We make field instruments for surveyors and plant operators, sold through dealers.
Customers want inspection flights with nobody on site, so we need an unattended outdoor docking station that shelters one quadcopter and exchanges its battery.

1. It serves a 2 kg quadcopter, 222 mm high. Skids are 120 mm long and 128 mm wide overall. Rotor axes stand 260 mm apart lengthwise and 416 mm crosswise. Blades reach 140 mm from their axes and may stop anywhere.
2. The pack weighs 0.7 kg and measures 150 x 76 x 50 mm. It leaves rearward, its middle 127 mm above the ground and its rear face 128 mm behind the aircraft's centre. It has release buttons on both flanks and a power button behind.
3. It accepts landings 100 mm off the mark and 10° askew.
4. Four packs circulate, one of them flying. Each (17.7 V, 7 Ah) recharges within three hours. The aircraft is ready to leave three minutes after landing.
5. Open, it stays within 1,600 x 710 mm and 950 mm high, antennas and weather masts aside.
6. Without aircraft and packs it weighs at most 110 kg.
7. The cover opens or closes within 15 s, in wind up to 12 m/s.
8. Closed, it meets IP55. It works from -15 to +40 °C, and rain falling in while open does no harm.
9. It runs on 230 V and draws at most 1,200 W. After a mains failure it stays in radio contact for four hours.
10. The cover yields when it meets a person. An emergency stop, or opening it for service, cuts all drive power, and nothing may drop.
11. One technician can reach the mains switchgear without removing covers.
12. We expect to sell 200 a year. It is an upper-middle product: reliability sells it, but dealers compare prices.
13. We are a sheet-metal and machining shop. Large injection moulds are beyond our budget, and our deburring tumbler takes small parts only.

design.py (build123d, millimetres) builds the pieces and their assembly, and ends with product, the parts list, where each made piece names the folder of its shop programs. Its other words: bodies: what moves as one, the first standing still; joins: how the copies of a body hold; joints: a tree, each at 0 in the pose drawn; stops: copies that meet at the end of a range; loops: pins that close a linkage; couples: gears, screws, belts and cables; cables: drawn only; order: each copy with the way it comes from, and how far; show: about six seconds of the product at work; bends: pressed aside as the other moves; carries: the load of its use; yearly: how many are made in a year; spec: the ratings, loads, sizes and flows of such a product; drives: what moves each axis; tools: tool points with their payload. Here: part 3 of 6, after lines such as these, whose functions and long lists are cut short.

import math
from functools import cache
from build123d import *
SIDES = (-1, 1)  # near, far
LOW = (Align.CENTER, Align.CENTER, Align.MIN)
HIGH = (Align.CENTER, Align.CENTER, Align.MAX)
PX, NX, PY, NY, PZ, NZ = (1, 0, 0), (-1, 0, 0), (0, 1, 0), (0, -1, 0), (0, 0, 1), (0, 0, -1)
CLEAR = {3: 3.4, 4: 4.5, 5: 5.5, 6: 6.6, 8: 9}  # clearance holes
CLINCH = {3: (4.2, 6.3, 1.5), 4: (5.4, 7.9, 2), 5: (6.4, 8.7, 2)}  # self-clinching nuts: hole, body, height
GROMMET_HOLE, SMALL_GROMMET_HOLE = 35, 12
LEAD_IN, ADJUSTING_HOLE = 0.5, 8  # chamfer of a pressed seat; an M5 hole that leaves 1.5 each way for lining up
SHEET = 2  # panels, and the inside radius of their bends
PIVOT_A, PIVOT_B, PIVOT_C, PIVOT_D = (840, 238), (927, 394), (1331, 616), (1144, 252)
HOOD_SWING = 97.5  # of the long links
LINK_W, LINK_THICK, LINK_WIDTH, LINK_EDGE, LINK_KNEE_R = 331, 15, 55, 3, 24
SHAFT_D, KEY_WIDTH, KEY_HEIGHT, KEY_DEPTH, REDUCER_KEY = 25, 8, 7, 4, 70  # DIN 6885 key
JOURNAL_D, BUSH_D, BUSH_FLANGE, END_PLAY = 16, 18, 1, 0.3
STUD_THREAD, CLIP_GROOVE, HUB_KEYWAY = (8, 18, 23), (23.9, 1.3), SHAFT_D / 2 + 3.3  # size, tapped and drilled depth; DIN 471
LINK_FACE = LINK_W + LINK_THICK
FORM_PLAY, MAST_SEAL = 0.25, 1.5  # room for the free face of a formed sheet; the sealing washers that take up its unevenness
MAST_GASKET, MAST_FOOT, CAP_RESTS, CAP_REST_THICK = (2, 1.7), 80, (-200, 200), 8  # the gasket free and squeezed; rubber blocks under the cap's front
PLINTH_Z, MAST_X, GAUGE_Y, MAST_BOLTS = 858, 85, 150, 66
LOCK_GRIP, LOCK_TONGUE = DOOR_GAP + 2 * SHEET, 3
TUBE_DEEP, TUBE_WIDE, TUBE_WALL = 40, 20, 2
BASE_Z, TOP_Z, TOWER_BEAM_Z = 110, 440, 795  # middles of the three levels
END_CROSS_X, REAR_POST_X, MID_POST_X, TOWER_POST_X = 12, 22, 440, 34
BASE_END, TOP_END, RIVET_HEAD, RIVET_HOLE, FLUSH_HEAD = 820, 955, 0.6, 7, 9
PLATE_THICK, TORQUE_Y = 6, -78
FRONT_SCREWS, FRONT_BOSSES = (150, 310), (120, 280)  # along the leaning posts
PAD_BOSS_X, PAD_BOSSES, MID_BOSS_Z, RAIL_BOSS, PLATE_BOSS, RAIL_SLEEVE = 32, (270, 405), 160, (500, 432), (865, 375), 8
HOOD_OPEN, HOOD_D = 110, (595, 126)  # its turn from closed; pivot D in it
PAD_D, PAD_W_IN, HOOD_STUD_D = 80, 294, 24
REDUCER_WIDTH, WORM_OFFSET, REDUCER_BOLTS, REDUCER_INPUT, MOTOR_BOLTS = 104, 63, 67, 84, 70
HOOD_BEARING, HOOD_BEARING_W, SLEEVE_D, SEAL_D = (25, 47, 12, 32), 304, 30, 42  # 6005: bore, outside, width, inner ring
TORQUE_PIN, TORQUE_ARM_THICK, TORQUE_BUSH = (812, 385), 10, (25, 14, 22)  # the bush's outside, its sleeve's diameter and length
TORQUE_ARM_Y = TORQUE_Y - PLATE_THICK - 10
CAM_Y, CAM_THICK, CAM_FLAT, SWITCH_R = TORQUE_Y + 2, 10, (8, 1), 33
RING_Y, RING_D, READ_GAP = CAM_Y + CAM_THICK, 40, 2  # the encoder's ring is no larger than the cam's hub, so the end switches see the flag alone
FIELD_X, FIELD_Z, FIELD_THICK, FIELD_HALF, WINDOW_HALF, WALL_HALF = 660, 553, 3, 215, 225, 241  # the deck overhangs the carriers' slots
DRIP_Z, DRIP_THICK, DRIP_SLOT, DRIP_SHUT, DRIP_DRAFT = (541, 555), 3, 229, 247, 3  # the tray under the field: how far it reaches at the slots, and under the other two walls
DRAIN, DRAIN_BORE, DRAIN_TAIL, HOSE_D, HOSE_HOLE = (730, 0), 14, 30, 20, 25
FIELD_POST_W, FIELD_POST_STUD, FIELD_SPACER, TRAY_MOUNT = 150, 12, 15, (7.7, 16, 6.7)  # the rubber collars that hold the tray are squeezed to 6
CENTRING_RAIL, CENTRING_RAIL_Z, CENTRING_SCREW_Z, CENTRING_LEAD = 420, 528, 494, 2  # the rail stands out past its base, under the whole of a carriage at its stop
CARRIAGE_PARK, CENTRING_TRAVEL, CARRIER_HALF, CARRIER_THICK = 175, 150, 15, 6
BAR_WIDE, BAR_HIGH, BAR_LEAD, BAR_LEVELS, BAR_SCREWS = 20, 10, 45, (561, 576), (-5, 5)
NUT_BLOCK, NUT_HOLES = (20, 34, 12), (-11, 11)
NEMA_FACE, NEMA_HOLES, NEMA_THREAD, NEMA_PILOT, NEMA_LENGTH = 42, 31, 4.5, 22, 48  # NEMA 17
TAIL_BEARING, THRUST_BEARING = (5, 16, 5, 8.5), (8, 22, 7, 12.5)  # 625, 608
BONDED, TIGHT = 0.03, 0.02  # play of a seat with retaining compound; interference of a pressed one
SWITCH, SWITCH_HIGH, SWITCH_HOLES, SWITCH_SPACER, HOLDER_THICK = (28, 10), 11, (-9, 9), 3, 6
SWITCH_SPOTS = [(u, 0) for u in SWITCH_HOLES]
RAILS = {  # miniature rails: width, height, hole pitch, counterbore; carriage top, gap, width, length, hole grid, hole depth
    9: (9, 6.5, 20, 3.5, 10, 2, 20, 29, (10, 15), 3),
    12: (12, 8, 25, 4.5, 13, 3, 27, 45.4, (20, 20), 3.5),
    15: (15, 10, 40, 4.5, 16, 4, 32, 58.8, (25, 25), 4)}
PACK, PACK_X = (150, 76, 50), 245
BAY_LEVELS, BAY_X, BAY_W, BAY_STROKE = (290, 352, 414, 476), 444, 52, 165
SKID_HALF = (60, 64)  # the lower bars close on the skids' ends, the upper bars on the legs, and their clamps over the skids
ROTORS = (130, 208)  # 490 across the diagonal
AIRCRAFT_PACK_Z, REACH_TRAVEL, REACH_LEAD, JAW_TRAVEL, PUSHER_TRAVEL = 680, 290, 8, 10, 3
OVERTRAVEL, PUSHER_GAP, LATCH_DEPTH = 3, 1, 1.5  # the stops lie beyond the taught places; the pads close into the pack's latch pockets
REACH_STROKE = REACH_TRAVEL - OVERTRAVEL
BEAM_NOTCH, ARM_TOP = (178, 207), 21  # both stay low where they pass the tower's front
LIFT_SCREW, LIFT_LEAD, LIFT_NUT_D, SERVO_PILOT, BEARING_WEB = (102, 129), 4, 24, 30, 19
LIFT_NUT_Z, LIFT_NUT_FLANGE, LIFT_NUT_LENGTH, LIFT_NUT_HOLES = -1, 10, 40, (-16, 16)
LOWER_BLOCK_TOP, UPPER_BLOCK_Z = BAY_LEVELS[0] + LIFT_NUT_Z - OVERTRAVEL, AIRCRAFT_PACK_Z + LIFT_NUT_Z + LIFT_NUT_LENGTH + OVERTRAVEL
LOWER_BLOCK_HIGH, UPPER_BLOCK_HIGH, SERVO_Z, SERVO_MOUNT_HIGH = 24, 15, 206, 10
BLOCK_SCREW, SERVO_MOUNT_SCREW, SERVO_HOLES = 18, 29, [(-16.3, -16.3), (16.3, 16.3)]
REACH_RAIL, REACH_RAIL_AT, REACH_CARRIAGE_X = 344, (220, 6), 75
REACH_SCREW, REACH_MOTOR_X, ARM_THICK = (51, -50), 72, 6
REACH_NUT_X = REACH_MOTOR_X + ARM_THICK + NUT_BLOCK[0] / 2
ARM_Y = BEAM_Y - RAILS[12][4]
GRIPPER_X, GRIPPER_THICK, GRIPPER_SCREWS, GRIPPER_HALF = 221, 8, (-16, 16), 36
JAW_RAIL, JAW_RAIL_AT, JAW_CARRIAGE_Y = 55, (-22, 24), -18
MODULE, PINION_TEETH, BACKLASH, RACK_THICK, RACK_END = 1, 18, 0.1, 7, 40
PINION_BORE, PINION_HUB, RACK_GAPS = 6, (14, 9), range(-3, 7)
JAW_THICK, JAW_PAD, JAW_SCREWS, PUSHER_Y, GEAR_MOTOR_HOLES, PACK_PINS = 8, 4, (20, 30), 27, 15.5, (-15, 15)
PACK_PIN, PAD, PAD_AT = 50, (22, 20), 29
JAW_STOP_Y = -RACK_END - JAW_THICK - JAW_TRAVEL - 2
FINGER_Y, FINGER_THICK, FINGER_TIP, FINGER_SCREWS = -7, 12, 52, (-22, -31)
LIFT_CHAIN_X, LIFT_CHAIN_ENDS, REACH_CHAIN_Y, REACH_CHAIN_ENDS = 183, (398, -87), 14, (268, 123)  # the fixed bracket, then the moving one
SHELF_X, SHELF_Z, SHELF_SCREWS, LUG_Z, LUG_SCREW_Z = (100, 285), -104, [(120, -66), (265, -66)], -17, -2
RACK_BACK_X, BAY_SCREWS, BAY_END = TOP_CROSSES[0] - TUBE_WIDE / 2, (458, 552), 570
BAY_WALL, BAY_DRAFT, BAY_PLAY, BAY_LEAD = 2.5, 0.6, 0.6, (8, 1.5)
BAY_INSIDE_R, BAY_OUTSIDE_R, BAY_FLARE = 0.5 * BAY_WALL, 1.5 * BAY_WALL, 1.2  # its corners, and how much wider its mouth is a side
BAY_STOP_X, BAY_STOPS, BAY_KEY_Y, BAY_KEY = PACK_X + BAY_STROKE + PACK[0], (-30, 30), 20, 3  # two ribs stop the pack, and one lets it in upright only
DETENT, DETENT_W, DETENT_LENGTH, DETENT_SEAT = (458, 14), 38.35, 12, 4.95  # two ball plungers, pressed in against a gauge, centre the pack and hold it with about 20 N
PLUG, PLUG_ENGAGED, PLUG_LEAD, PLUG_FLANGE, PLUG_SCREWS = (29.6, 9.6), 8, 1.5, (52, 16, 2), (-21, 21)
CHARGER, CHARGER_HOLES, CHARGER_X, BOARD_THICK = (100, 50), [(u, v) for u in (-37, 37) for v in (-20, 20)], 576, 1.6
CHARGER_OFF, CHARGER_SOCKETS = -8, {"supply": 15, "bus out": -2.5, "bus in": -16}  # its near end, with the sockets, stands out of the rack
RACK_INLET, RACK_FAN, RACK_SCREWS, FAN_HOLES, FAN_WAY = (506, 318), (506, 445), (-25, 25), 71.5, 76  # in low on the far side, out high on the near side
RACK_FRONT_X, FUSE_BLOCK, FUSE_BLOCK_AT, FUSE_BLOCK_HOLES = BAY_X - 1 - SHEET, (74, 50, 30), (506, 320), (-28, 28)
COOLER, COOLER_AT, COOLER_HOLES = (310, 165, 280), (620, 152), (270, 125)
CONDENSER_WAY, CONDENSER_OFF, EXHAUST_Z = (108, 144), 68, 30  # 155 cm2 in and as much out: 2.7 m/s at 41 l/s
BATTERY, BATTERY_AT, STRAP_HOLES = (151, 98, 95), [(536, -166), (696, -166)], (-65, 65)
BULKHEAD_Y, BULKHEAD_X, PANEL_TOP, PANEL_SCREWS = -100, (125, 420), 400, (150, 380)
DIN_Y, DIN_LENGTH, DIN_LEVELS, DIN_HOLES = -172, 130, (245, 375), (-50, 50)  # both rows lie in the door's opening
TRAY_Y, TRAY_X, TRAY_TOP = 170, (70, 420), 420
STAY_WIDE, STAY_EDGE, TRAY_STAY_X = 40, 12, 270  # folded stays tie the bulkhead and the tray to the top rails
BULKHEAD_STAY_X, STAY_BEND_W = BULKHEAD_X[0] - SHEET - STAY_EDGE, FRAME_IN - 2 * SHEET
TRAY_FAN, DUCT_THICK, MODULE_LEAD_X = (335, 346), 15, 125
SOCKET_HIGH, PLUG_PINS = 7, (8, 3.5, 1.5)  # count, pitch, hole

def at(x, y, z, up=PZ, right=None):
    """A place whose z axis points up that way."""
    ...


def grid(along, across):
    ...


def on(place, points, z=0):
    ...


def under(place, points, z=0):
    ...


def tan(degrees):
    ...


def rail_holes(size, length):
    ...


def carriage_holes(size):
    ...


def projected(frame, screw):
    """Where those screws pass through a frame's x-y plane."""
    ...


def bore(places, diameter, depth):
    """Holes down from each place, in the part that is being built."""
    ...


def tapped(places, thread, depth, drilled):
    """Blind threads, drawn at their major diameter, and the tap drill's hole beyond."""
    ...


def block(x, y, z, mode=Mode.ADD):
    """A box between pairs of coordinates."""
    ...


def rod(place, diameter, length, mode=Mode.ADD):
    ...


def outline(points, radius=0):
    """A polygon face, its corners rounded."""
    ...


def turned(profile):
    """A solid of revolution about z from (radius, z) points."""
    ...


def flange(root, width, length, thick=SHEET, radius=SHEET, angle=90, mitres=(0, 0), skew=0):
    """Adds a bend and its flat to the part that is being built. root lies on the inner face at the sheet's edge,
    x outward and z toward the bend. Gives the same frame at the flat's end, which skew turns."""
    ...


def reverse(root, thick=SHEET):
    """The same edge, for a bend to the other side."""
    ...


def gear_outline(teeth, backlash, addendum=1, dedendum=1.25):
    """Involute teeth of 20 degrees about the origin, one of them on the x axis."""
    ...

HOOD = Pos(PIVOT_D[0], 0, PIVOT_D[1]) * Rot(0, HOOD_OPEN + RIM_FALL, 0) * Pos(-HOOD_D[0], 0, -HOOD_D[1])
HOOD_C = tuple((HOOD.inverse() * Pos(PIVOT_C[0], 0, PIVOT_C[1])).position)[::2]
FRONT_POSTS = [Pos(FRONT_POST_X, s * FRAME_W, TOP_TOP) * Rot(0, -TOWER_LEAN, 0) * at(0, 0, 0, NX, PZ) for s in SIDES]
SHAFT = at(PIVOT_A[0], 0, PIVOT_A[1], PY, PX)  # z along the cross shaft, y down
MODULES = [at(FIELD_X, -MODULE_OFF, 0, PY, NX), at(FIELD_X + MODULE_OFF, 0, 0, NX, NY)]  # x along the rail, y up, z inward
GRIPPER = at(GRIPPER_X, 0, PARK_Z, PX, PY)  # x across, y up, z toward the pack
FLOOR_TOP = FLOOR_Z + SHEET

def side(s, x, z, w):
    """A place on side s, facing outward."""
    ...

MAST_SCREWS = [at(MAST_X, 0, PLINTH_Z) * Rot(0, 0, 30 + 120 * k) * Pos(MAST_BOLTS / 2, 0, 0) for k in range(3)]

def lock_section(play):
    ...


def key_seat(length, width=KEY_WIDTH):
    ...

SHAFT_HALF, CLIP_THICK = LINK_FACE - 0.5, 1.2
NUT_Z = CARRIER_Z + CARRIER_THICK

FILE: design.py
def make_arm():
    """x, y up, z from the carriage's top."""
    start, end, low = REACH_CARRIAGE_X - 17, GRIPPER_X + 3, REACH_SCREW[1] - 18
    with BuildPart() as arm:
        with BuildSketch():
            add(outline([(start, -22), (REACH_NUT_X - 9, -22), (REACH_NUT_X - 9, low), (REACH_NUT_X + 9, low), (REACH_NUT_X + 9, -34), (REACH_NUT_X + 24, -24),
                         (end, -24), (end, ARM_TOP), (start, ARM_TOP)], 3))
        extrude(amount=ARM_THICK)
        face = Pos(0, 0, ARM_THICK)
        bore(on(face * Pos(REACH_CARRIAGE_X, REACH_RAIL_AT[1], 0), carriage_holes(12)), CLEAR[3], ARM_THICK)
        bore(on(face, [(REACH_NUT_X, REACH_SCREW[1] + v) for v in NUT_HOLES]), 4, ARM_THICK)
        bore(on(face, [(GRIPPER_X - GRIPPER_THICK / 2, v) for v in GRIPPER_SCREWS]), CLEAR[4], ARM_THICK)
        bore(on(face * Pos(REACH_CHAIN_ENDS[1], LUG_SCREW_Z, 0), SWITCH_SPOTS), 3, ARM_THICK)
    return arm.part


def make_gripper_plate():
    """x across, y up, z toward the pack."""
    edge = ARM_Y - ARM_THICK
    with BuildPart() as plate:
        with BuildSketch() as sketch:
            add(outline([(JAW_STOP_Y - 6, -GRIPPER_HALF), (edge, -GRIPPER_HALF), (edge, GRIPPER_HALF), (JAW_STOP_Y - 6, GRIPPER_HALF)]))
            fillet(sketch.vertices().group_by(Axis.X)[0], 8)
        extrude(amount=-GRIPPER_THICK)
        for name, diameter in (("Jaw rail screw", 3), ("Gear motor screw", CLEAR[3]), ("Finger screw", 4)):
            bore(projected(GRIPPER, name), diameter, GRIPPER_THICK)
        for x, diameter in ((0, 16.2), (PUSHER_Y, 12), (-PUSHER_Y, 8), (JAW_STOP_Y, 4 - TIGHT), *((x, 5 - TIGHT) for x in PACK_PINS)):
            bore([Pos(x, 0, 0)], diameter, GRIPPER_THICK)
        places = [at(edge, v, -GRIPPER_THICK / 2, PX) for v in GRIPPER_SCREWS]
        tapped(places, 4, 12, 15)
    return plate.part


def make_pack_finger():
    """x toward the pack, y up. It reaches under plate and rack, and carries the pack 28 ahead of its rear face: the nose droops 0.5 at most."""
    back, top, neck, face = -GRIPPER_THICK, -PACK[2] / 2, -GRIPPER_HALF - 1, PACK_X - GRIPPER_X - 1
    with BuildPart() as finger:
        with BuildSketch():
            add(outline([(back, FINGER_SCREWS[0] + 5), (2 * back, FINGER_SCREWS[0] + 5), (2 * back, neck - 7), (face, neck - 7), (face, top - 10), (FINGER_TIP, top - 7),
                         (FINGER_TIP, top - 2), (FINGER_TIP - 4, top), (face - 5, top), (face - 5, neck), (back, neck)]))
        extrude(amount=FINGER_THICK / 2, both=True)
        bore([at(2 * back, v, 0, NX) for v in FINGER_SCREWS], CLEAR[4], GRIPPER_THICK)
    return finger.part


PINION_R = MODULE * PINION_TEETH / 2


def make_rack():
    """x across, y up from the pinion's axis; drawn with the jaw on the pack."""
    pitch, tip, root = math.pi * MODULE, PINION_R - MODULE, PINION_R + 1.25 * MODULE
    half = lambda y: (pitch / 2 + BACKLASH) / 2 + (PINION_R - y) * tan(20)
    with BuildPart() as rack:
        block((-RACK_END, RACK_END - 0.5), (tip, GRIPPER_HALF), (0, RACK_THICK))
        with BuildSketch():
            with Locations(*((k * pitch, 0) for k in RACK_GAPS)):
                add(outline([(-half(tip), tip), (half(tip), tip), (half(root), root), (-half(root), root)]))
        extrude(amount=RACK_THICK, mode=Mode.SUBTRACT)
        bore(on(Pos(JAW_CARRIAGE_Y, JAW_RAIL_AT[1], RACK_THICK), carriage_holes(9)), CLEAR[3], RACK_THICK)
        places = [at(-RACK_END, v, RACK_THICK / 2, NX) for v in JAW_SCREWS]
        tapped(places, 3, 10, 12)
    return rack.part


def make_pinion():
    """Its teeth stand on z = 0; its hub lies below."""
    with BuildPart() as pinion:
        with BuildSketch():
            add(gear_outline(PINION_TEETH, BACKLASH))
        extrude(amount=RACK_THICK)
        Cylinder(PINION_HUB[0] / 2, PINION_HUB[1], align=HIGH)
        bore([at(0, 0, RACK_THICK)], PINION_BORE, RACK_THICK + PINION_HUB[1])
        bore([at(PINION_HUB[0] / 2, 0, -PINION_HUB[1] / 2, PX)], 3, PINION_HUB[0] / 2)
    return pinion.part


def make_jaw():
    """x toward the pack from the rack's back, y up."""
    with BuildPart() as jaw:
        with BuildSketch():
            add(outline([(-1, -12), (41, -12), (41, 12), (22, 12), (10, GRIPPER_HALF), (-1, GRIPPER_HALF)], 2))
        extrude(amount=JAW_THICK)
        bore([at(RACK_THICK / 2, v, JAW_THICK) for v in JAW_SCREWS], CLEAR[3], JAW_THICK)
    return jaw.part


def make_jaw_pad():
    with BuildPart() as pad:
        with BuildSketch():
            RectangleRounded(*PAD, 2)
        extrude(amount=JAW_PAD)
    return pad.part


# ======== Bays and equipment panels

def bay_section(x, half, floor, top, radius):
    """A U across the bay at x, with drafted sides. radius: of its lower corners."""
    flare = (top - floor) * tan(BAY_DRAFT)
    section = outline([(-half, floor), (half, floor), (half + flare, top), (-half - flare, top)])
    return Plane.YZ.offset(x) * section.fillet_2d(radius, section.vertices().group_by(Axis.Y)[0])


def bay_room(spare):
    """The pack's room in its bay, less the ribs, with the lead-in. spare: how far it runs on past the mouth and the top."""
    wide, high, back, throat = PACK[1] / 2 + BAY_PLAY, PACK[2] / 2, BAY_END - BAY_WALL, BAY_X + BAY_LEAD[0]
    mouth = bay_section(BAY_X, wide + BAY_FLARE, -high - BAY_LEAD[1], high + spare, BAY_INSIDE_R + BAY_FLARE)
    with BuildPart() as room:
        with BuildSketch(Plane.XY.offset(-high)):
            add(outline([(BAY_X, -wide), (back, -wide), (back, wide), (BAY_X, wide)]))
        extrude(amount=PACK[2] + spare, taper=-BAY_DRAFT)
        split(bisect_by=Plane.YZ.offset(throat))
        with BuildSketch(Plane.XY.offset(-high)):
            with Locations(*((BAY_STOP_X, y) for y in BAY_STOPS)):
                Rectangle(back + 1.5 - BAY_STOP_X, BAY_WALL, align=(Align.MIN, Align.CENTER))
        extrude(amount=PACK[2] - 10, taper=BAY_DRAFT, mode=Mode.SUBTRACT)
        block((throat, back + 1), (BAY_KEY_Y - 1, BAY_KEY_Y + 1), (-high, BAY_KEY - high), Mode.SUBTRACT)
        corners = room.edges().group_by(Axis.Z)[0] + room.faces().sort_by(Axis.X)[-1].edges()
        fillet(corners - room.edges().group_by(Axis.X)[0] - room.edges().group_by(Axis.Z)[-1], BAY_INSIDE_R)
        loft([mouth, bay_section(throat, wide, -high, high + spare, BAY_INSIDE_R)], ruled=True)
        extrude(mouth, spare, NX)
    return room.part


BAY_DETENTS = [side(s, *DETENT, DETENT_W + DETENT_LENGTH) for s in SIDES]


def bay_moulding():
    """An open tray, z from its pack's middle. The plug is screwed to its back wall."""
    wide, high, back = PACK[1] / 2 + BAY_PLAY + BAY_WALL, PACK[2] / 2, BAY_END - BAY_WALL
    with BuildPart() as bay:
        extrude(bay_section(BAY_X, wide, -high - BAY_WALL, high, BAY_OUTSIDE_R), BAY_END - BAY_X, PX)
        fillet(bay.faces().sort_by(Axis.X)[-1].edges().sort_by(Axis.Z)[:-1], BAY_OUTSIDE_R)
        posts = ([side(s, x, 0, BAY_W - 0.2) for s in SIDES for x in BAY_SCREWS],
                 [*(at(CHARGER_X, y, z, PX) for y, z in CHARGER_HOLES), *(at(CHARGER_X - 1, y, 0, PX) for y in PLUG_SCREWS)])
        for places, r, length in ((posts[0], 3.25, BAY_W - wide + 1), (posts[1], 3.25, CHARGER_X - back), (BAY_DETENTS, 5, DETENT_LENGTH - 1)):
            with Locations(*places):
                Cone(r + length * tan(1), r, length, align=HIGH)
        add(bay_room(10), mode=Mode.SUBTRACT)
        with Locations(*posts[0], *posts[1]):  # pilot holes for 2.9 tapping screws
            Cone(1.08, 1.22, 14, align=HIGH, mode=Mode.SUBTRACT)
        with Locations(*BAY_DETENTS):
            Cone(1.9, 2.05, 14, align=HIGH, mode=Mode.SUBTRACT)
        with BuildSketch(Plane.XZ):  # the cooling air washes the pack's flanks
            with Locations((RACK_INLET[0], 0)):
                RectangleRounded(70, 34, 6)
        extrude(amount=BAY_W, both=True, mode=Mode.SUBTRACT)
        with BuildSketch(Plane.YZ.offset(BAY_END)):
            RectangleRounded(PLUG[0] + 2.4, PLUG[1] + 2.4, 1)
        extrude(amount=-BAY_WALL - 1, mode=Mode.SUBTRACT)
    return bay.part


def make_bay():
    with BuildPart() as bay:
        add(bay_moulding())
        bore(BAY_DETENTS, DETENT_SEAT, DETENT_LENGTH + 1)
    return bay.part


RACK_Z = (BAY_LEVELS[0] - 34, BAY_LEVELS[-1] + 34)


def make_bay_rack():
    """Back, leg and far side; the cold air comes in through that side."""
    inner, flat = RACK_BACK_X - SHEET, BAY_W - SHEET
    with BuildPart() as rack:
        block((inner, RACK_BACK_X), (-BAY_W, flat), (RACK_Z[0] - 2, RACK_Z[1]))
        block((inner, RACK_BACK_X), (-flat + 6, flat - 6), (FLOOR_TOP + 2 * SHEET, RACK_Z[0]))
        flange(at(inner, 0, FLOOR_TOP + 2 * SHEET, NX, NZ), 2 * flat - 12, 22)
        flange(at(inner, flat, sum(RACK_Z) / 2, NX, PY), RACK_Z[1] - RACK_Z[0], inner - SHEET - RACK_FRONT_X)
        bore([side(1, *RACK_INLET, BAY_W + SHEET)], FAN_WAY, SHEET)
        bore(SCREWS["Bay screw"][3], CLEAR[3], SHEET)
        bore(SCREWS["Rack screw"][3], CLINCH[5][0], TUBE_WALL + SHEET)
        bore(SCREWS["Bracket screw"][3], CLINCH[5][0], 2 * SHEET)
    return rack.part


def make_fan_plate():
    """Near side, front and both lids: it closes the rack, so that the cold air rises on the far side, crosses over every pack and rises again to the fan."""
    start, low, high, deep = RACK_FRONT_X + 2 * SHEET, RACK_Z[0] + 2 * SHEET, RACK_Z[1] - 2 * SHEET, 2 * BAY_W - SHEET - 0.5
    end = RACK_BACK_X - 2 * SHEET - 0.5
    with BuildPart() as plate:
        block((start, RACK_BACK_X - SHEET), (-BAY_W - SHEET, -BAY_W), (low, high))
        flange(at(start, -BAY_W, (low + high) / 2, PY, NX), high - low - 1, deep)
        for z, outward in ((low, NZ), (high, PZ)):
            flange(at((start + 1 + end) / 2, -BAY_W, z, PY, outward), end - start - 1, deep)
        with BuildSketch(Plane.YZ.offset(RACK_FRONT_X)):
            with Locations(*((0, z) for z in BAY_LEVELS)):
                RectangleRounded(PACK[1] + 6, PACK[2] + 3, 5)
        extrude(amount=SHEET, mode=Mode.SUBTRACT)
        with BuildSketch(Plane.XZ.offset(BAY_W)):
            with Locations(*((CHARGER_X + 5, z) for z in BAY_LEVELS)):
                Rectangle(15, CHARGER[1] + 1)
        extrude(amount=SHEET, mode=Mode.SUBTRACT)
        bore(FANS[:1], FAN_WAY, SHEET)
        bore(SCREWS["Bay screw"][3], CLEAR[3], SHEET)
        bore(SCREWS["Fan screw"][3] + SCREWS["Fuse block screw"][3] + SCREWS["Monitor screw"][3], CLINCH[4][0], 6)
    return plate.part


def make_duct():
    with BuildPart() as duct:
        with BuildSketch():
            RectangleRounded(86, 100, 10)
            RectangleRounded(70, 84, 6, mode=Mode.SUBTRACT)
        extrude(amount=DUCT_THICK)
    return duct.part


def make_battery_strap():
    half, high = BATTERY[1] / 2 + SHEET, BATTERY[2]
    with BuildPart() as strap:
        block((-20, 20), (SHEET - half, half - SHEET), (high, high + SHEET))
        block((-BATTERY[0] / 2, BATTERY[0] / 2), (-15, 15), (high, high + SHEET))
        for s in SIDES:
            flange(at(s * BATTERY[0] / 2, 0, high, NZ, (s, 0, 0)), 30, 14)
            leg = flange(at(0, s * (half - SHEET), high, NZ, (0, s, 0)), 40, high - 3 * SHEET)
            flange(reverse(leg), 40, 18)
        bore([at(0, y, SHEET) for y in STRAP_HOLES], CLINCH[5][0], SHEET)
    return strap.part


def make_bulkhead():
    """Parts the mains side from the handler's shaft; its folded front carries the DIN rails, and is stayed to the near top rail."""
    start, low = BULKHEAD_X[0] + 2 * SHEET, FLOOR_TOP + 2 * SHEET
    with BuildPart() as panel:
        block((start, BULKHEAD_X[1]), (BULKHEAD_Y, BULKHEAD_Y + SHEET), (low, PANEL_TOP))
        flange(at(start, BULKHEAD_Y, (low + 6 + PANEL_TOP) / 2, NY, NX), PANEL_TOP - low - 6, 138)
        flange(at((start + 6 + BULKHEAD_X[1]) / 2, BULKHEAD_Y + SHEET, low, PY, NZ), BULKHEAD_X[1] - start - 6, 20)
        block((BULKHEAD_X[0], BULKHEAD_X[0] + SHEET), (-STAY_BEND_W, STAY_WIDE - STAY_BEND_W), (PANEL_TOP - STAY_WIDE, TOP_Z + STAY_WIDE / 2))
        flange(at(BULKHEAD_X[0], -STAY_BEND_W, TOP_Z, NX, NY), STAY_WIDE, 2 * STAY_EDGE)
        bore(SCREWS["Stay screw"][3], ADJUSTING_HOLE, SHEET)
        bore(GROMMETS[:-1], GROMMET_HOLE, SHEET)
        bore(SCREWS["Supply screw"][3], CLEAR[4], SHEET)
        bore(SCREWS["DIN screw"][3], CLINCH[4][0], 3)
        bore(SCREWS["Bracket screw"][3], CLINCH[5][0], 2 * SHEET)
    return panel.part


def make_board_tray():
    """Stands on the floor, and is stayed to the far top rail."""
    low = FLOOR_TOP + 2 * SHEET
    with BuildPart() as tray:
        block(TRAY_X, (TRAY_Y - SHEET, TRAY_Y), (low, TRAY_TOP - 2 * SHEET))
        flange(at(sum(TRAY_X) / 2, TRAY_Y - SHEET, low, NY, NZ), TRAY_X[1] - TRAY_X[0], 16)
        flange(at(sum(TRAY_X) / 2, TRAY_Y, TRAY_TOP - 2 * SHEET, PY, PZ), TRAY_X[1] - TRAY_X[0], 16)
        block((TRAY_STAY_X - STAY_WIDE / 2, TRAY_STAY_X + STAY_WIDE / 2), (TRAY_Y + SHEET, STAY_BEND_W), (TRAY_TOP - SHEET, TRAY_TOP))
        flange(at(TRAY_STAY_X, STAY_BEND_W, TRAY_TOP, PZ, PY), STAY_WIDE, TOP_Z + STAY_EDGE - TRAY_TOP - SHEET)
        bore(SCREWS["Stay screw"][3], ADJUSTING_HOLE, SHEET)
        bore(FANS[1:], FAN_WAY, SHEET)
        bore(GROMMETS[-1:], GROMMET_HOLE, SHEET)
        bore(SCREWS["Tray screw"][3], CLEAR[4], SHEET)
        bore(SCREWS["Fan screw"][3], CLINCH[4][0], 6)
        bore(CONTROLLER_POSTS + on(CHAIN_BRACKETS[0], SWITCH_SPOTS), CLINCH[3][0], SHEET)
        bore(SCREWS["Bracket screw"][3], CLINCH[5][0], 2 * SHEET)
    return tray.part


def make_board(size, holes, off=0):
    with BuildPart() as board:
        with BuildSketch():
            with Locations((off, 0)):
                Rectangle(*size)
        extrude(amount=BOARD_THICK)
        bore(on(Location(), holes, BOARD_THICK), 3.2, BOARD_THICK)
    return board.part

def make_charger_board():
    count, pitch, hole = PLUG_PINS
    with BuildPart() as board:
        add(make_board(CHARGER, CHARGER_HOLES, CHARGER_OFF))
        with GridLocations(pitch, 0, count, 1):
            Hole(hole / 2)
    return board.part


# ======== Bought parts, to their catalogue sizes

HEADS = {"ISO4762": {3: (5.5, 3), 4: (7, 4), 5: (8.5, 5), 6: (10, 6), 8: (13, 8)}, "ISO7380": {3: (5.7, 1.65), 4: (7.6, 2.2), 5: (9.5, 2.75), 6: (10.5, 3.3)}}


@cache
def make_screw(standard, d, length, washer=0, washer_d=0):
    """washer: the thickness of a captive one, on which it then bears."""
    r, length = d / 2, length - washer
    shank = [(0, -length), (r - 0.12 * d, -length), (r, 0.12 * d - length)]
    if standard == "ISO4026":
        head, top = [(r, 0)], 0
    elif standard == "ISO10642":
        head, top = [(r, -0.62 * d), (1.12 * d, 0)], 0
    elif standard == "TAPPING":
        shank, head, top = [(0, -length), (0.3, -length), (r, 2.3 - length)], [(r, 0), (2.75, 0), (2.75, 1.4), (1.8, 2.4)], 2.4
    else:
        across, top = HEADS[standard][d]
        head = [(r, 0), (across / 2, 0), (across / 2, 0.9 * top), (0.45 * across, top)]
        if standard == "ISO7380":
            head = [(r, 0), (across / 2, 0), (across / 2, 0.15 * top), (0.45 * across, 0.4 * top), (0.23 * across, top)]
    if washer:
        head, top = [(r, 0), (washer_d / 2, 0), (washer_d / 2, washer), *((u, z + washer) for u, z in head[1:])], top + washer
    with BuildPart() as screw:
        add(turned([*shank, *head, (0, top)]))
        with BuildSketch(Plane.XY.offset(top)):
            RegularPolygon((0.4 if standard == "ISO4762" else 0.28) * d, 6, major_radius=False)
        extrude(amount=-0.45 * d, mode=Mode.SUBTRACT)
    return screw.part


def hexagon(across, z0, z1):
    with BuildPart(mode=Mode.PRIVATE) as prism:
        with BuildSketch(Plane.XY.offset(z0)):
            RegularPolygon(across / 2, 6, major_radius=False)
        extrude(amount=z1 - z0)
    return prism.part


def make_nut(d, across, high):
    with BuildPart() as nut:
        add(hexagon(across, 0, high))
        bore([at(0, 0, high)], d, high)
    return nut.part


def make_ring(inner, outer, high):
    with BuildPart() as ring:
        Cylinder(outer / 2, high, align=LOW)
        Cylinder(inner / 2, high, align=LOW, mode=Mode.SUBTRACT)
    return ring.part


def make_inner_ring(bearing):
    return make_ring(bearing[0], bearing[3], bearing[2])


def make_outer_ring(bearing):
    inner, race, outer, wide = bearing[3] / 2 + 0.1, 0.43 * bearing[1], bearing[1] / 2, bearing[2]
    return turned([(inner, 0.3), (race, 0.3), (race, 0), (outer, 0), (outer, wide), (race, wide), (race, wide - 0.3), (inner, wide - 0.3)])


def make_standoff(stud, socket, across, length, stud_length=6):
    with BuildPart() as standoff:
        add(hexagon(across, 0, length))
        Cylinder(stud / 2, stud_length, align=HIGH)
        bore([at(0, 0, length)], socket, min(12, length - 2))
    return standoff.part


def make_key():
    """DIN 6885 A, 8 x 7, as it lies in the shaft."""
    with BuildPart() as key:
        with BuildSketch(Plane.YZ.offset(SHAFT_D / 2 - KEY_DEPTH)):
            add(key_seat(REDUCER_KEY))
        extrude(amount=KEY_HEIGHT)
    return key.part


def make_torque_bush():
    """Rubber bonded between two steel sleeves; z from the torque plate's back."""
    (outside, sleeve, length), start = TORQUE_BUSH, TORQUE_Y - PLATE_THICK - TORQUE_ARM_Y
    with BuildPart() as bush:
        add(make_ring(8.1, sleeve, length))
        add(Pos(0, 0, start) * make_ring(8.1, outside, TORQUE_ARM_THICK))
    return bush.part


def make_weld_stud(d, length):
    """ISO 13918 PT."""
    return turned([(0, 0), (d / 2 + 0.75, 0), (d / 2 + 0.75, 1), (d / 2, 1), (d / 2, length - 0.5), (d / 2 - 0.5, length), (0, length)])


def make_flange_nut(d, across, flange_d):
    """DIN 6923, without the teeth under its flange."""
    with BuildPart() as nut:
        add(make_nut(d, across, d))
        add(make_ring(d, flange_d, 1.2))
    return nut.part


def make_detent():
    """Smooth ball plunger 5 x 12, its 3 mm ball standing 0.9 out of the face at z = 0."""
    with BuildPart() as plunger:
        Cylinder(2.5, DETENT_LENGTH, align=HIGH)
        with Locations((0, 0, -0.6)):
            Sphere(1.5)
    return plunger.part


def make_drain_outlet():
    r = DRAIN_BORE / 2
    return turned([(r, 0), (20, 0), (20, -3), (r + 1.5, -3), (r + 1.5, 8 - DRAIN_TAIL), (r + 2, 8 - DRAIN_TAIL), (r + 1, -DRAIN_TAIL), (r, -DRAIN_TAIL)])


def make_screwed_block(size, holes, thread, seat):
    """A bought housing with counterbored holes along x."""
    with BuildPart() as housing:
        Box(*size, align=LOW)
        with Locations(*((u, 0, size[2]) for u in holes)):
            CounterBoreHole(CLEAR[thread] / 2, thread, size[2] - seat)
    return housing.part


def make_battery_fuse():
    """Its receptacle is pushed on the battery's positive tab."""
    with BuildPart() as holder:
        Box(22, 14, 18, align=LOW)
        Box(10, 6.25, 5, align=LOW, mode=Mode.SUBTRACT)
    return holder.part


def make_circlip():
    with BuildPart() as clip:
        add(make_ring(CLIP_GROOVE[0], 31, CLIP_THICK))
        block((-16, 0), (-1.5, 1.5), (0, CLIP_THICK), Mode.SUBTRACT)
    return clip.part


def make_bush():
    return turned([(JOURNAL_D / 2, -BUSH_FLANGE), (12, -BUSH_FLANGE), (12, 0), (BUSH_D / 2, 0), (BUSH_D / 2, LINK_THICK - 1), (JOURNAL_D / 2, LINK_THICK - 1)])


def make_lip_seal():
    r = SLEEVE_D / 2
    return turned([(SEAL_D / 2, 0), (SEAL_D / 2, 7), (r + 1, 7), (r + 1, 4), (r, 2), (r + 1.5, 1), (r + 2.5, 5.5), (SEAL_D / 2 - 1.5, 5.5), (SEAL_D / 2 - 1.5, 0)])


def rail_section(size, play):
    w, h = RAILS[size][0] / 2 + play, RAILS[size][1]
    half = [(w, -play), (w, 0.45 * h), (w - 1, 0.58 * h), (w - 1, 0.68 * h), (w, 0.8 * h), (w, h + play)]
    return Plane.YZ * outline(half + [(-y, z) for y, z in half[::-1]])


def make_rail(size, length):
    with BuildPart() as rail:
        extrude(rail_section(size, 0), length / 2, both=True)
        with Locations(*on(Location(), rail_holes(size, length), RAILS[size][1])):
            CounterBoreHole(1.75, 3, RAILS[size][3])
    return rail.part


def make_carriage(size):
    top, gap, wide, long, _, deep = RAILS[size][4:]
    with BuildPart() as carriage:
        block((-0.36 * long, 0.36 * long), (-wide / 2, wide / 2), (gap, top))
        block((-long / 2, long / 2), (0.4 - wide / 2, wide / 2 - 0.4), (gap, top - 0.5))
        extrude(rail_section(size, 0.1), long / 2, both=True, mode=Mode.SUBTRACT)
        bore(on(Location(), carriage_holes(size), top), 3, deep)
    return carriage.part


def make_reducer_case():
    """Size 63 worm reducer: z along its hollow shaft, the worm at -y, its input toward -x."""
    half = REDUCER_WIDTH / 2
    worm = at(-REDUCER_INPUT, -WORM_OFFSET, 0, PX, PZ)
    with BuildPart() as case:
        Cylinder(64, 2 * half - 20)
        Cylinder(55, 2 * half)
        block((-64, 64), (-WORM_OFFSET - 34, -20), (-36, 36))
        with Locations(*((x, -WORM_OFFSET - 34, 0) for x in range(-48, 49, 16))):
            Box(4, 12, 72)
        rod(worm, 56, 30)
        with BuildSketch(Plane(worm)):
            RectangleRounded(88, 88, 8)
        extrude(amount=12)
        Cylinder(20.1, 2 * half, mode=Mode.SUBTRACT)
        Cylinder(50, 26, mode=Mode.SUBTRACT)
        rod(worm, 28.2, REDUCER_INPUT + 55, Mode.SUBTRACT)
        rod(worm, 50, 3, Mode.SUBTRACT)
        bore(on(Location(), grid(REDUCER_BOLTS, REDUCER_BOLTS), half), 8, 16)
        bore(under(worm, grid(MOTOR_BOLTS, MOTOR_BOLTS)), 6, 12)
    return case.part


def make_reducer_wheel():
    with BuildPart() as wheel:
        Cylinder(20, REDUCER_WIDTH)
        Cylinder(48.5, 25.8)
        Cylinder(SHAFT_D / 2 + 0.02, REDUCER_WIDTH, mode=Mode.SUBTRACT)
        block((0, HUB_KEYWAY), (-KEY_WIDTH / 2, KEY_WIDTH / 2), (-60, 60), Mode.SUBTRACT)
    return wheel.part


def make_reducer_worm():
    with BuildPart() as worm:
        rod(Pos(0, 0, 4), 28, REDUCER_INPUT + 50.9)
        rod(Location(), 14.04, 36, Mode.SUBTRACT)
        block((0, 9.3), (-2.5, 2.5), (0, 36), Mode.SUBTRACT)
    return worm.part


def make_hood_motor():
    """From its flange back: planetary stage, brushless motor, brake, encoder."""
    with BuildPart() as motor:
        with BuildSketch():
            RectangleRounded(88, 88, 8)
        extrude(amount=-8)
        rod(Location(), 49.9, 2.5)
        Cylinder(31, 74, align=HIGH)
        with BuildSketch(Plane.XY.offset(-74)):
            RectangleRounded(60, 60, 7)
        extrude(amount=-84)
        rod(at(0, 0, -158, NZ), 56, 34)
        rod(at(0, 0, -192, NZ), 48, 20)
        block((-12, 12), (30, 40), (-150, -120))
        bore([at(0, 0, 2.5)], 14.1, 60)
        bore(on(Location(), grid(MOTOR_BOLTS, MOTOR_BOLTS)), CLEAR[6], 8)
    return motor.part


def make_hood_motor_shaft():
    with BuildPart() as shaft:
        rod(Pos(0, 0, -57.4), 14, 93.4)
        block((0, 9), (-2.5, 2.5), (8, 32))
    return shaft.part


def make_stepper():
    """NEMA 17 with its encoder and driver in the rear cap."""
    with BuildPart() as motor:
        block((-NEMA_FACE / 2, NEMA_FACE / 2), (-NEMA_FACE / 2, NEMA_FACE / 2), (-NEMA_LENGTH, 0))
        chamfer(motor.edges().filter_by(Axis.Z), 3)
        with BuildSketch(Plane.XY.offset(-8)):
            Rectangle(NEMA_FACE + 2, NEMA_FACE + 2)
            RectangleRounded(NEMA_FACE - 1, NEMA_FACE - 1, 9, mode=Mode.SUBTRACT)
        extrude(amount=-24, mode=Mode.SUBTRACT)
        rod(Location(), NEMA_PILOT, 2)
        bore([at(0, 0, 2)], 8.1, 34)
        bore(on(Location(), grid(NEMA_HOLES, NEMA_HOLES)), 3, NEMA_THREAD)
    return motor.part


def make_lead_screw(length):
    with BuildPart() as screw:
        rod(Pos(0, 0, -31.9), 8, length + 31.9 - TAIL_BEARING[2] - 0.5)
        rod(Location(), TAIL_BEARING[0] - BONDED, length - 0.5)
        chamfer(screw.edges().sort_by(Axis.Z)[-1], LEAD_IN)
    return screw.part


def make_nut_block():
    with BuildPart() as nut:
        Box(*NUT_BLOCK, align=LOW)
        bore([at(NUT_BLOCK[0] / 2, 0, NUT_BLOCK[2] / 2, PX)], 8, NUT_BLOCK[0])
        bore([at(0, v, NUT_BLOCK[2]) for v in NUT_HOLES], CLEAR[4], NUT_BLOCK[2])
    return nut.part


def make_buffer():
    return turned([(0, -6), (2, -6), (2, 0), (10, 0), (10, 17), (9, 18), (0, 18)])


def make_switch():
    return make_screwed_block((*SWITCH, SWITCH_HIGH), SWITCH_HOLES, 3, 5)


def make_read_head():
    with BuildPart() as head:
        Box(28, 12, 5, align=LOW)
        block((-5.5, 5.5), (-6, SWITCH_R - RING_D / 2 - READ_GAP), (0, 26))
        bore([at(u, 0, 5) for u in SWITCH_HOLES], CLEAR[3], 5)
    return head.part


SCREW_FOOT = LOWER_BLOCK_TOP - LOWER_BLOCK_HIGH + 1  # underside of the lower bearing


def make_ball_screw():
    """12 x 4, its ends machined for the bearings, an M8 x 1 nut and the coupling."""
    foot, top = SCREW_FOOT - 26, UPPER_BLOCK_Z + UPPER_BLOCK_HIGH
    return turned([(0, foot), (3, foot), (3, SCREW_FOOT - 9), (4, SCREW_FOOT - 9), (4, LOWER_BLOCK_TOP - 1), (6, LOWER_BLOCK_TOP - 1), (6, UPPER_BLOCK_Z + 4), (4, UPPER_BLOCK_Z + 4), (4, top), (0, top)])


def make_ball_nut():
    with BuildPart() as nut:
        with BuildSketch():
            Circle(20)
            Rectangle(40, 30, mode=Mode.INTERSECT)
        extrude(amount=LIFT_NUT_FLANGE)
        rod(Location(), LIFT_NUT_D, LIFT_NUT_LENGTH)
        rod(Location(), 12.1, LIFT_NUT_LENGTH, Mode.SUBTRACT)
        with Locations(*under(Location(), [(u, 0) for u in LIFT_NUT_HOLES])):
            CounterBoreHole(CLEAR[4] / 2, 3.7, 4.5, LIFT_NUT_FLANGE)
    return nut.part


def make_servo():
    with BuildPart() as servo:
        block((-20, 20), (-20, 20), (-5, 0))
        with BuildSketch():
            Rectangle(40, 40)
            Rectangle(37.5, 37.5, rotation=45, mode=Mode.INTERSECT)
        extrude(amount=-112)
        block((-9, 9), (19, 28), (-100, -70))
        rod(Location(), SERVO_PILOT, 2.5)
        bore([at(0, 0, 2.5)], 8.1, 60)
        bore(on(Location(), SERVO_HOLES), CLEAR[4], 5)
    return servo.part


def make_servo_shaft():
    with BuildPart() as shaft:
        rod(Pos(0, 0, -57.4), 8, 82.4)
    return shaft.part


def make_coupling():
    """Clamp-hub jaw coupling, bores 8 and 6."""
    return turned([(4, 0), (10, 0), (10, 9), (9.5, 9), (9.5, 17), (10, 17), (10, 26), (3, 26), (3, 13), (4, 13)])


def make_gear_motor():
    with BuildPart() as motor:
        add(turned([(0, -82), (12, -82), (12, -70), (13.8, -70), (13.8, -32), (14, -32), (14, 0), (8, 0), (8, 2), (3.05, 2), (3.05, -20), (0, -20)]))
        bore(on(Location(), grid(GEAR_MOTOR_HOLES, GEAR_MOTOR_HOLES)), 3, 6)
    return motor.part


def make_gear_motor_shaft():
    with BuildPart() as shaft:
        rod(Pos(0, 0, -19.9), 5.98, 44)
        block((2.5, 4), (-4, 4), (8, 30), Mode.SUBTRACT)
    return shaft.part


def make_solenoid():
    return turned([(0, -40), (8, -40), (8, -GRIPPER_THICK), (6, -GRIPPER_THICK), (6, 6), (2.05, 6), (2.05, -12), (4.05, -12), (4.05, -32), (0, -32)])


def make_plunger():
    return turned([(0, -32), (4, -32), (4, -12 - PUSHER_TRAVEL), (2, -12 - PUSHER_TRAVEL), (2, 19), (0, 19)])


def make_pusher_tip():
    end = PACK_X - GRIPPER_X - PUSHER_GAP
    return turned([(0, 19), (2.02, 19), (2.02, 13), (3.2, 13), (3.2, end - 1), (2.2, end), (0, end)])


def make_pack_sensor():
    with BuildPart() as sensor:
        rod(Pos(0, 0, -30), 8, 50)
        add(hexagon(11, -12, -GRIPPER_THICK))
    return sensor.part


def make_unit(size, holes, thread, ribs=0):
    """A closed unit on its back, with tapped holes there, ribs on top and a keyed socket strip at +x."""
    with BuildPart() as unit:
        Box(size[0] - 8, size[1], size[2], align=LOW)
        fillet(unit.edges().filter_by(Axis.X).group_by(Axis.Z)[-1], 2)
        block((size[0] / 2 - 4, size[0] / 2), (-0.4 * size[1], 0.4 * size[1]), (4, 0.5 * size[2]))
        if ribs:
            with Locations((0, 0, size[2])):
                with GridLocations(1, size[1] / (ribs + 1), 1, ribs):
                    Box(size[0] - 30, 3, 6, mode=Mode.SUBTRACT)
        bore(under(Location(), grid(*holes)), thread, 9)
    return unit.part


def make_cooler():
    """Compressor unit: condenser air passes through its two grilles and the floor, condensate drips from a spigot between them, cold air leaves toward the bays."""
    with BuildPart() as cooler:
        Box(*COOLER, align=LOW)
        fillet(cooler.edges().filter_by(Axis.Z), 8)
        with Locations(*((s * CONDENSER_OFF, 0, 0) for s in SIDES)):
            Box(*CONDENSER_WAY, 12, align=LOW, mode=Mode.SUBTRACT)
        add(Pos(0, 0, -8) * make_ring(7, 10, 8))
        with Locations(*((50, -COOLER[1] / 2, z) for z in range(60, 200, 14))):
            Box(150, 12, 7, mode=Mode.SUBTRACT)
        block((-142, -82), (-COOLER[1] / 2, 10 - COOLER[1] / 2), (190, 266), Mode.SUBTRACT)
        bore(under(Location(), grid(*COOLER_HOLES)), 6, 14)
    return cooler.part


def make_battery():
    with BuildPart() as battery:
        Box(*BATTERY, align=LOW)
        fillet(battery.edges().filter_by(Axis.Z), 3)
        with Locations((-62, -32, BATTERY[2]), (-62, 32, BATTERY[2])):
            Box(10, 6.3, 5, align=LOW)
    return battery.part


def make_fan():
    with BuildPart() as fan:
        with BuildSketch():
            RectangleRounded(80, 80, 4)
            Circle(FAN_WAY / 2, mode=Mode.SUBTRACT)
        extrude(amount=25)
        Cylinder(16, 23, align=LOW)
        with PolarLocations(0, 4, 45):
            Box(77, 4, 2, align=LOW)
        with PolarLocations(25, 7):
            with Locations(Pos(0, 0, 13) * Rot(40, 0, 0)):
                Box(22, 20, 1.2)
        with Locations(*on(Location(), grid(FAN_HOLES, FAN_HOLES), 25)):
            CounterBoreHole(CLEAR[4] / 2, 4, 21.5, 25)
    return fan.part


def make_din_rail():
    """EN 60715 top hat, 35 x 7.5."""
    half = [(13.5, 0), (13.5, 6.5), (17.5, 6.5), (17.5, 7.5), (12.5, 7.5), (12.5, 1)]
    with BuildPart() as rail:
        extrude(Plane.YZ * outline(half + [(-y, z) for y, z in half[::-1]]), DIN_LENGTH / 2, both=True)
        bore([at(u, 0, 1) for u in DIN_HOLES], CLEAR[4], 1)
    return rail.part


def make_din_device(name):
    width, depth = DIN_DEVICES[name][2:]
    half = [(17.5, 7.5), (17.5, 6.5), (16.8, 6.5), (16.8, 6), (18, 3), (42, 3), (42, depth - 18), (22.5, depth - 18), (22.5, depth)]
    with BuildPart() as device:
        extrude(Plane.YZ * outline(half + [(-y, z) for y, z in half[::-1]]), width / 2, both=True)
        block((-0.3 * width, 0.3 * width), (-6, 6), (depth, depth + 5))
    return device.part


def make_gland(d, across, cable):
    with BuildPart() as gland:
        add(turned([(0, -10), (d / 2, -10), (d / 2, 0), (0.47 * across, 0), (0.47 * across, 20), (cable / 2 + 2, 27), (0, 27)]))
        add(hexagon(across, 0, 5))
        add(hexagon(across, 10, 19))
        bore([at(0, 0, 27)], cable, 37)
    return gland.part


def make_antenna():
    return turned([(0, 78), (8, 78), (8, 68), (11, 68), (11, 180), (9, 183), (0, 183)])


def make_antenna_base():
    """N-type bulkhead in a 16 mm hole."""
    with BuildPart() as base:
        add(turned([(0, -14), (8, -14), (8, 0), (10, 0), (10, 26), (7.5, 28), (7.5, 44), (12.5, 46), (12.5, 68), (8, 68), (8, 76), (0, 76)]))
        add(hexagon(22, 0, 5))
    return base.part


def make_mast_seal():
    return turned([(8.1, 0), (11.5, 0), (11.5, MAST_SEAL), (8.1, MAST_SEAL)])


def make_rain_gauge():
    with BuildPart() as gauge:
        add(turned([(0, -14), (8, -14), (8, 0), (33, 0), (33, 4), (36, 6), (36, 42), (35, 43), (35, 45), (36, 46), (36, 56), (33, 59), (0, 60)]))
    return gauge.part


def make_anemometer():
    with BuildPart() as post:
        add(turned([(0, 0), (MAST_FOOT / 2, 0), (MAST_FOOT / 2, 7), (26, 8), (26, 146), (28, 148), (28, 168), (24, 172), (8, 174), (7, 215), (3.05, 215), (3.05, 190), (0, 190)]))
        bore([Pos(-MAST_X, 0, -PLINTH_Z) * p * Rot(180, 0, 0) for p in MAST_SCREWS], 4, 7)
    return post.part


def make_wind_cups():
    with BuildPart() as cups:
        add(turned([(0, 190.1), (3, 190.1), (3, 216), (15, 216), (15, 240), (8, 252), (0, 254)]))
        for k in range(3):
            arm = Rot(0, 0, 120 * k + 40) * Pos(0, 0, 236)
            rod(arm * at(0, 0, 0, PX), 5, 47)
            with BuildPart(mode=Mode.PRIVATE) as cup:
                Sphere(21)
                Sphere(19.5, mode=Mode.SUBTRACT)
                split(bisect_by=Plane.XZ.offset(-4))
            add(arm * Pos(66.5, 0, 0) * cup.part)
    return cups.part


def make_eye(diameter):
    """A sealed camera or lamp with an M20 barrel."""
    return turned([(0, -28), (10, -28), (10, 0), (diameter / 2, 0), (diameter / 2, 4), (diameter / 2 - 2, 6), (7, 6), (6, 5), (0, 5.5)])


def make_stop_button():
    return turned([(0, -44), (11, -44), (11, 0), (15, 0), (15, 10), (9, 10), (9, 20), (20, 22), (20, 29), (14, 34), (0, 35)])


def make_status_lamp():
    with BuildPart() as lamp:
        Box(120, 40, 10, align=LOW)
    return lamp.part


def make_pack():
    """x from its rear face."""
    latch_x, sunk = GRIPPER_X + RAILS[9][4] + PAD_AT - PACK_X, PUSHER_TRAVEL - PUSHER_GAP
    with BuildPart() as pack:
        Box(*PACK, align=(Align.MIN, Align.CENTER, Align.CENTER))
        fillet(pack.edges().filter_by(Axis.X), 5)
        chamfer(pack.faces().sort_by(Axis.X)[-1].edges(), 2)
        with Locations(*(side(s, latch_x, 0, PACK[1] / 2) for s in SIDES)):
            Box(PAD[0] + 1, PAD[1] + 2, LATCH_DEPTH, align=HIGH, mode=Mode.SUBTRACT)
        bore([at(0, PUSHER_Y, 0, NX)], 9, sunk)
        with Locations(at(PACK[0], 0, 0, PX, PY)):
            Box(PLUG[0] + 0.4, PLUG[1] + 0.4, PLUG_ENGAGED + 0.5, align=HIGH, mode=Mode.SUBTRACT)
        block((0, PACK[0]), (BAY_KEY_Y - 2.5, BAY_KEY_Y + 2.5), (-PACK[2] / 2, BAY_KEY + 0.5 - PACK[2] / 2), Mode.SUBTRACT)
        with Locations(*(side(s, DETENT[0] - PACK_X - BAY_STROKE, DETENT[1], PACK[1] / 2) for s in SIDES)):
            Cone(0.1, 1.2, 1.1, align=HIGH, mode=Mode.SUBTRACT)
        with Locations(*(at(0, y, 0, NX) for y in PACK_PINS)):  # the gripper's pins push on the floors of these holes
            CounterSinkHole(2.6, 4.5, GRIPPER_X - GRIPPER_THICK + PACK_PIN - PACK_X, counter_sink_angle=60)
    return pack.part


PLUG_SEAT = BAY_END - BAY_WALL - CHARGER_X


def make_pack_plug():
    """z from the charger board. Its flange bears on the bay's back wall, and its tapered nose floats 1 each way in the flange."""
    with BuildPart() as plug:
        Box(*PLUG, CHARGER_X - BAY_STOP_X + PLUG_ENGAGED, align=HIGH)
        chamfer(plug.faces().sort_by(Axis.Z)[0].edges(), PLUG_LEAD)
        with Locations((0, 0, PLUG_SEAT)):
            Box(*PLUG_FLANGE, align=HIGH)
        bore([Pos(u, 0, PLUG_SEAT) for u in PLUG_SCREWS], CLEAR[3], PLUG_FLANGE[2])
    return plug.part


def make_lock_body():
    with BuildPart() as lock:
        extrude(lock_section(0), LOCK_GRIP - 0.1, NZ)
        add(turned([(0, 0), (17, 0), (17, 5), (14, 8), (0, 8)]))
        block((-9, 9), (10, 34), (0, 7))  # the cover's hinge
        bore([at(0, 0, 8)], 12.1, 20)
    return lock.part


def make_lock_plug():
    with BuildPart() as plug:
        add(turned([(0, -LOCK_GRIP), (6, -LOCK_GRIP), (6, 8.1), (9, 8.1), (9, 10), (0, 10)]))
        block((-1, 1), (-4, 4), (2, 10), Mode.SUBTRACT)  # the key's slot
        block((-4, 4), (-4, 4), (-LOCK_GRIP - LOCK_TONGUE, -LOCK_GRIP))
        bore([at(0, 0, -LOCK_GRIP - LOCK_TONGUE, NZ)], 5, 10)
    return plug.part


def make_lock_cam():
    """The lock's tongue; its bevelled edges draw the door onto its gasket."""
    with BuildPart() as cam:
        with BuildSketch():
            with Locations((18, 0)):
                SlotOverall(56, 20)
        extrude(amount=LOCK_TONGUE)
        chamfer(cam.faces().sort_by(Axis.Z)[-1].edges(), 5, 1.5, reference=cam.faces().sort_by(Axis.Z)[-1])
        Box(8.2, 8.2, 6, mode=Mode.SUBTRACT)
    return cam.part


def make_clinch_nut(d):
    hole, body, high = CLINCH[d]
    return turned([(d / 2, -0.9), (hole / 2, -0.9), (hole / 2, 0), (body / 2, 0), (body / 2, high), (d / 2, high)])


def make_flush_nut():
    """Countersunk M5 rivet nut, without the bulge that setting raises behind the wall."""
    r, head = RIVET_HOLE / 2 - 0.05, FLUSH_HEAD / 2
    return turned([(2.5, -11.9), (r - 0.4, -11.9), (r, -11.5), (r, r - head), (head, 0), (2.8, 0), (2.8, -6.4), (2.5, -6.4)])


def make_rivet_nut():
    """M5, reduced head, without the bulge that setting raises behind the wall."""
    r = RIVET_HOLE / 2 - 0.05
    return turned([(2.5, -11.9), (r - 0.4, -11.9), (r, -11.5), (r, 0), (3.95, 0), (3.95, RIVET_HEAD), (2.8, RIVET_HEAD), (2.8, -6.4), (2.5, -6.4)])


def make_grommet(hole, cable_way, outside, lip, panel):
    return turned([(cable_way / 2, lip), (outside / 2, lip), (outside / 2, 0), (hole / 2, 0), (hole / 2, -panel), (outside / 2, -panel), (outside / 2, -panel - lip), (cable_way / 2, -panel - lip)])


def make_tray_bush():
    """Two meet in each hole of the tray, round the field's spacer."""
    r, (inside, across, high) = SMALL_GROMMET_HOLE / 2, TRAY_MOUNT
    return turned([(inside / 2, -DRIP_THICK / 2), (r, -DRIP_THICK / 2), (r, 0), (across / 2, 0), (across / 2, high), (inside / 2, high)])


def make_dowel(d, length):
    with BuildPart() as pin:
        Cylinder(d / 2, length, align=LOW)
        chamfer(pin.edges().filter_by(GeomType.CIRCLE), 0.5)
    return pin.part


def make_aircraft():
    """The quadcopter that the dock serves, on its skids at the origin, its blades swept in and its pack slot empty."""
    # Wherever its blades of 140 stop, they come no nearer the middle than 68, and the handler keeps within 66.
    slot_x, slot_z = PACK_X + REACH_STROKE - FIELD_X, AIRCRAFT_PACK_Z - FIELD_Z
    with BuildPart() as aircraft:
        with BuildSketch(Plane.XZ):
            add(outline([(-95, 88), (-75, 70), (50, 70), (62, 128), (135, 146), (138, 164), (95, 182), (-75, 174), (-95, 160)], 8))
        extrude(amount=50, both=True)
        fillet(aircraft.edges().filter_by(Plane.XZ), 7)
        rod(Pos(62, 0, 170), 42, 52)  # satellite antenna
        rod(Pos(102, 0, 120), 22, 24)
        with Locations((104, 0, 100)):  # gimbal camera
            Box(58, 64, 48)
        rod(at(133, 0, 100, PX), 36, 5)
        for s in SIDES:
            rod(at(-SKID_HALF[0], s * (SKID_HALF[1] - 4), 4, PX), 8, 2 * SKID_HALF[0])
            for a, b, diameter in [*(((35 * k, 41, 78), (55 * k, SKID_HALF[1] - 4.5, 5), 7) for k in SIDES),
                                   ((-62, 44, 84), (-ROTORS[0], ROTORS[1], 100), 15), ((80, 40, 160), (*ROTORS, 140), 15)]:
                start, end = Vector(a[0], s * a[1], a[2]), Vector(b[0], s * b[1], b[2])
                rod(at(*start, end - start), diameter, (end - start).length)
                if diameter > 10:
                    add(Pos(end) * turned([(0, -48), (4, -48), (8, -12), (16, -10), (16, 22), (6, 24), (6, 32), (0, 32)]))
                    with BuildSketch(Plane.XY.offset(end.Z + 27)):
                        for turn in (4, 18):
                            with Locations(Pos(end.X, end.Y) * Rot(0, 0, -turn * s if end.X < 0 else 180 + turn * s) * Pos(68, 0)):
                                Ellipse(72, 11)
                    extrude(amount=2)
        block((slot_x, slot_x + PACK[0] + OVERTRAVEL + 0.5), (-PACK[1] / 2 - 0.5, PACK[1] / 2 + 0.5), (slot_z - PACK[2] / 2 - 0.5, slot_z + PACK[2] / 2 + 0.5), Mode.SUBTRACT)
    return aircraft.part


# ======== Where everything stands

PIVOTS = [(s, p) for p in (PIVOT_A, PIVOT_B, PIVOT_C, PIVOT_D) for s in SIDES]
LINK_PLANES = (-LINK_W, LINK_FACE)
HOOD_STUDS = [HOOD * at(x, s * PAD_W_IN, z, (0, s, 0), PZ) for x, z in (HOOD_C, HOOD_D) for s in SIDES]
SHORT_BOSSES = [tuple((FRONT_POSTS[0] * Pos(u, 0, 10)).position)[::2] for u in FRONT_BOSSES]
LONG_BOSSES = [*((PAD_BOSS_X, z) for z in PAD_BOSSES), (MID_POST_X, MID_BOSS_Z)]
HOOD_SENSORS = [SHAFT * Pos(0, 0, TORQUE_Y) * Rot(0, 0, angle) * Pos(SWITCH_R, 0, 0) * Rot(0, 0, 90) for angle in (0, -HOOD_SWING, 180)]
HOOD_CAM = SHAFT * Pos(0, 0, CAM_Y)
BAR_SEATS = [m * Pos(s * CARRIAGE_PARK, 0, 0) for m in MODULES for s in SIDES]
BARS = [m * Pos(s * (CARRIAGE_PARK + BAR_LEAD), level, NUT_Z) for m, level in zip(MODULES, BAR_LEVELS) for s in SIDES]
CENTRING_RAILS = [m * Pos(0, CENTRING_RAIL_Z, 0) for m in MODULES]
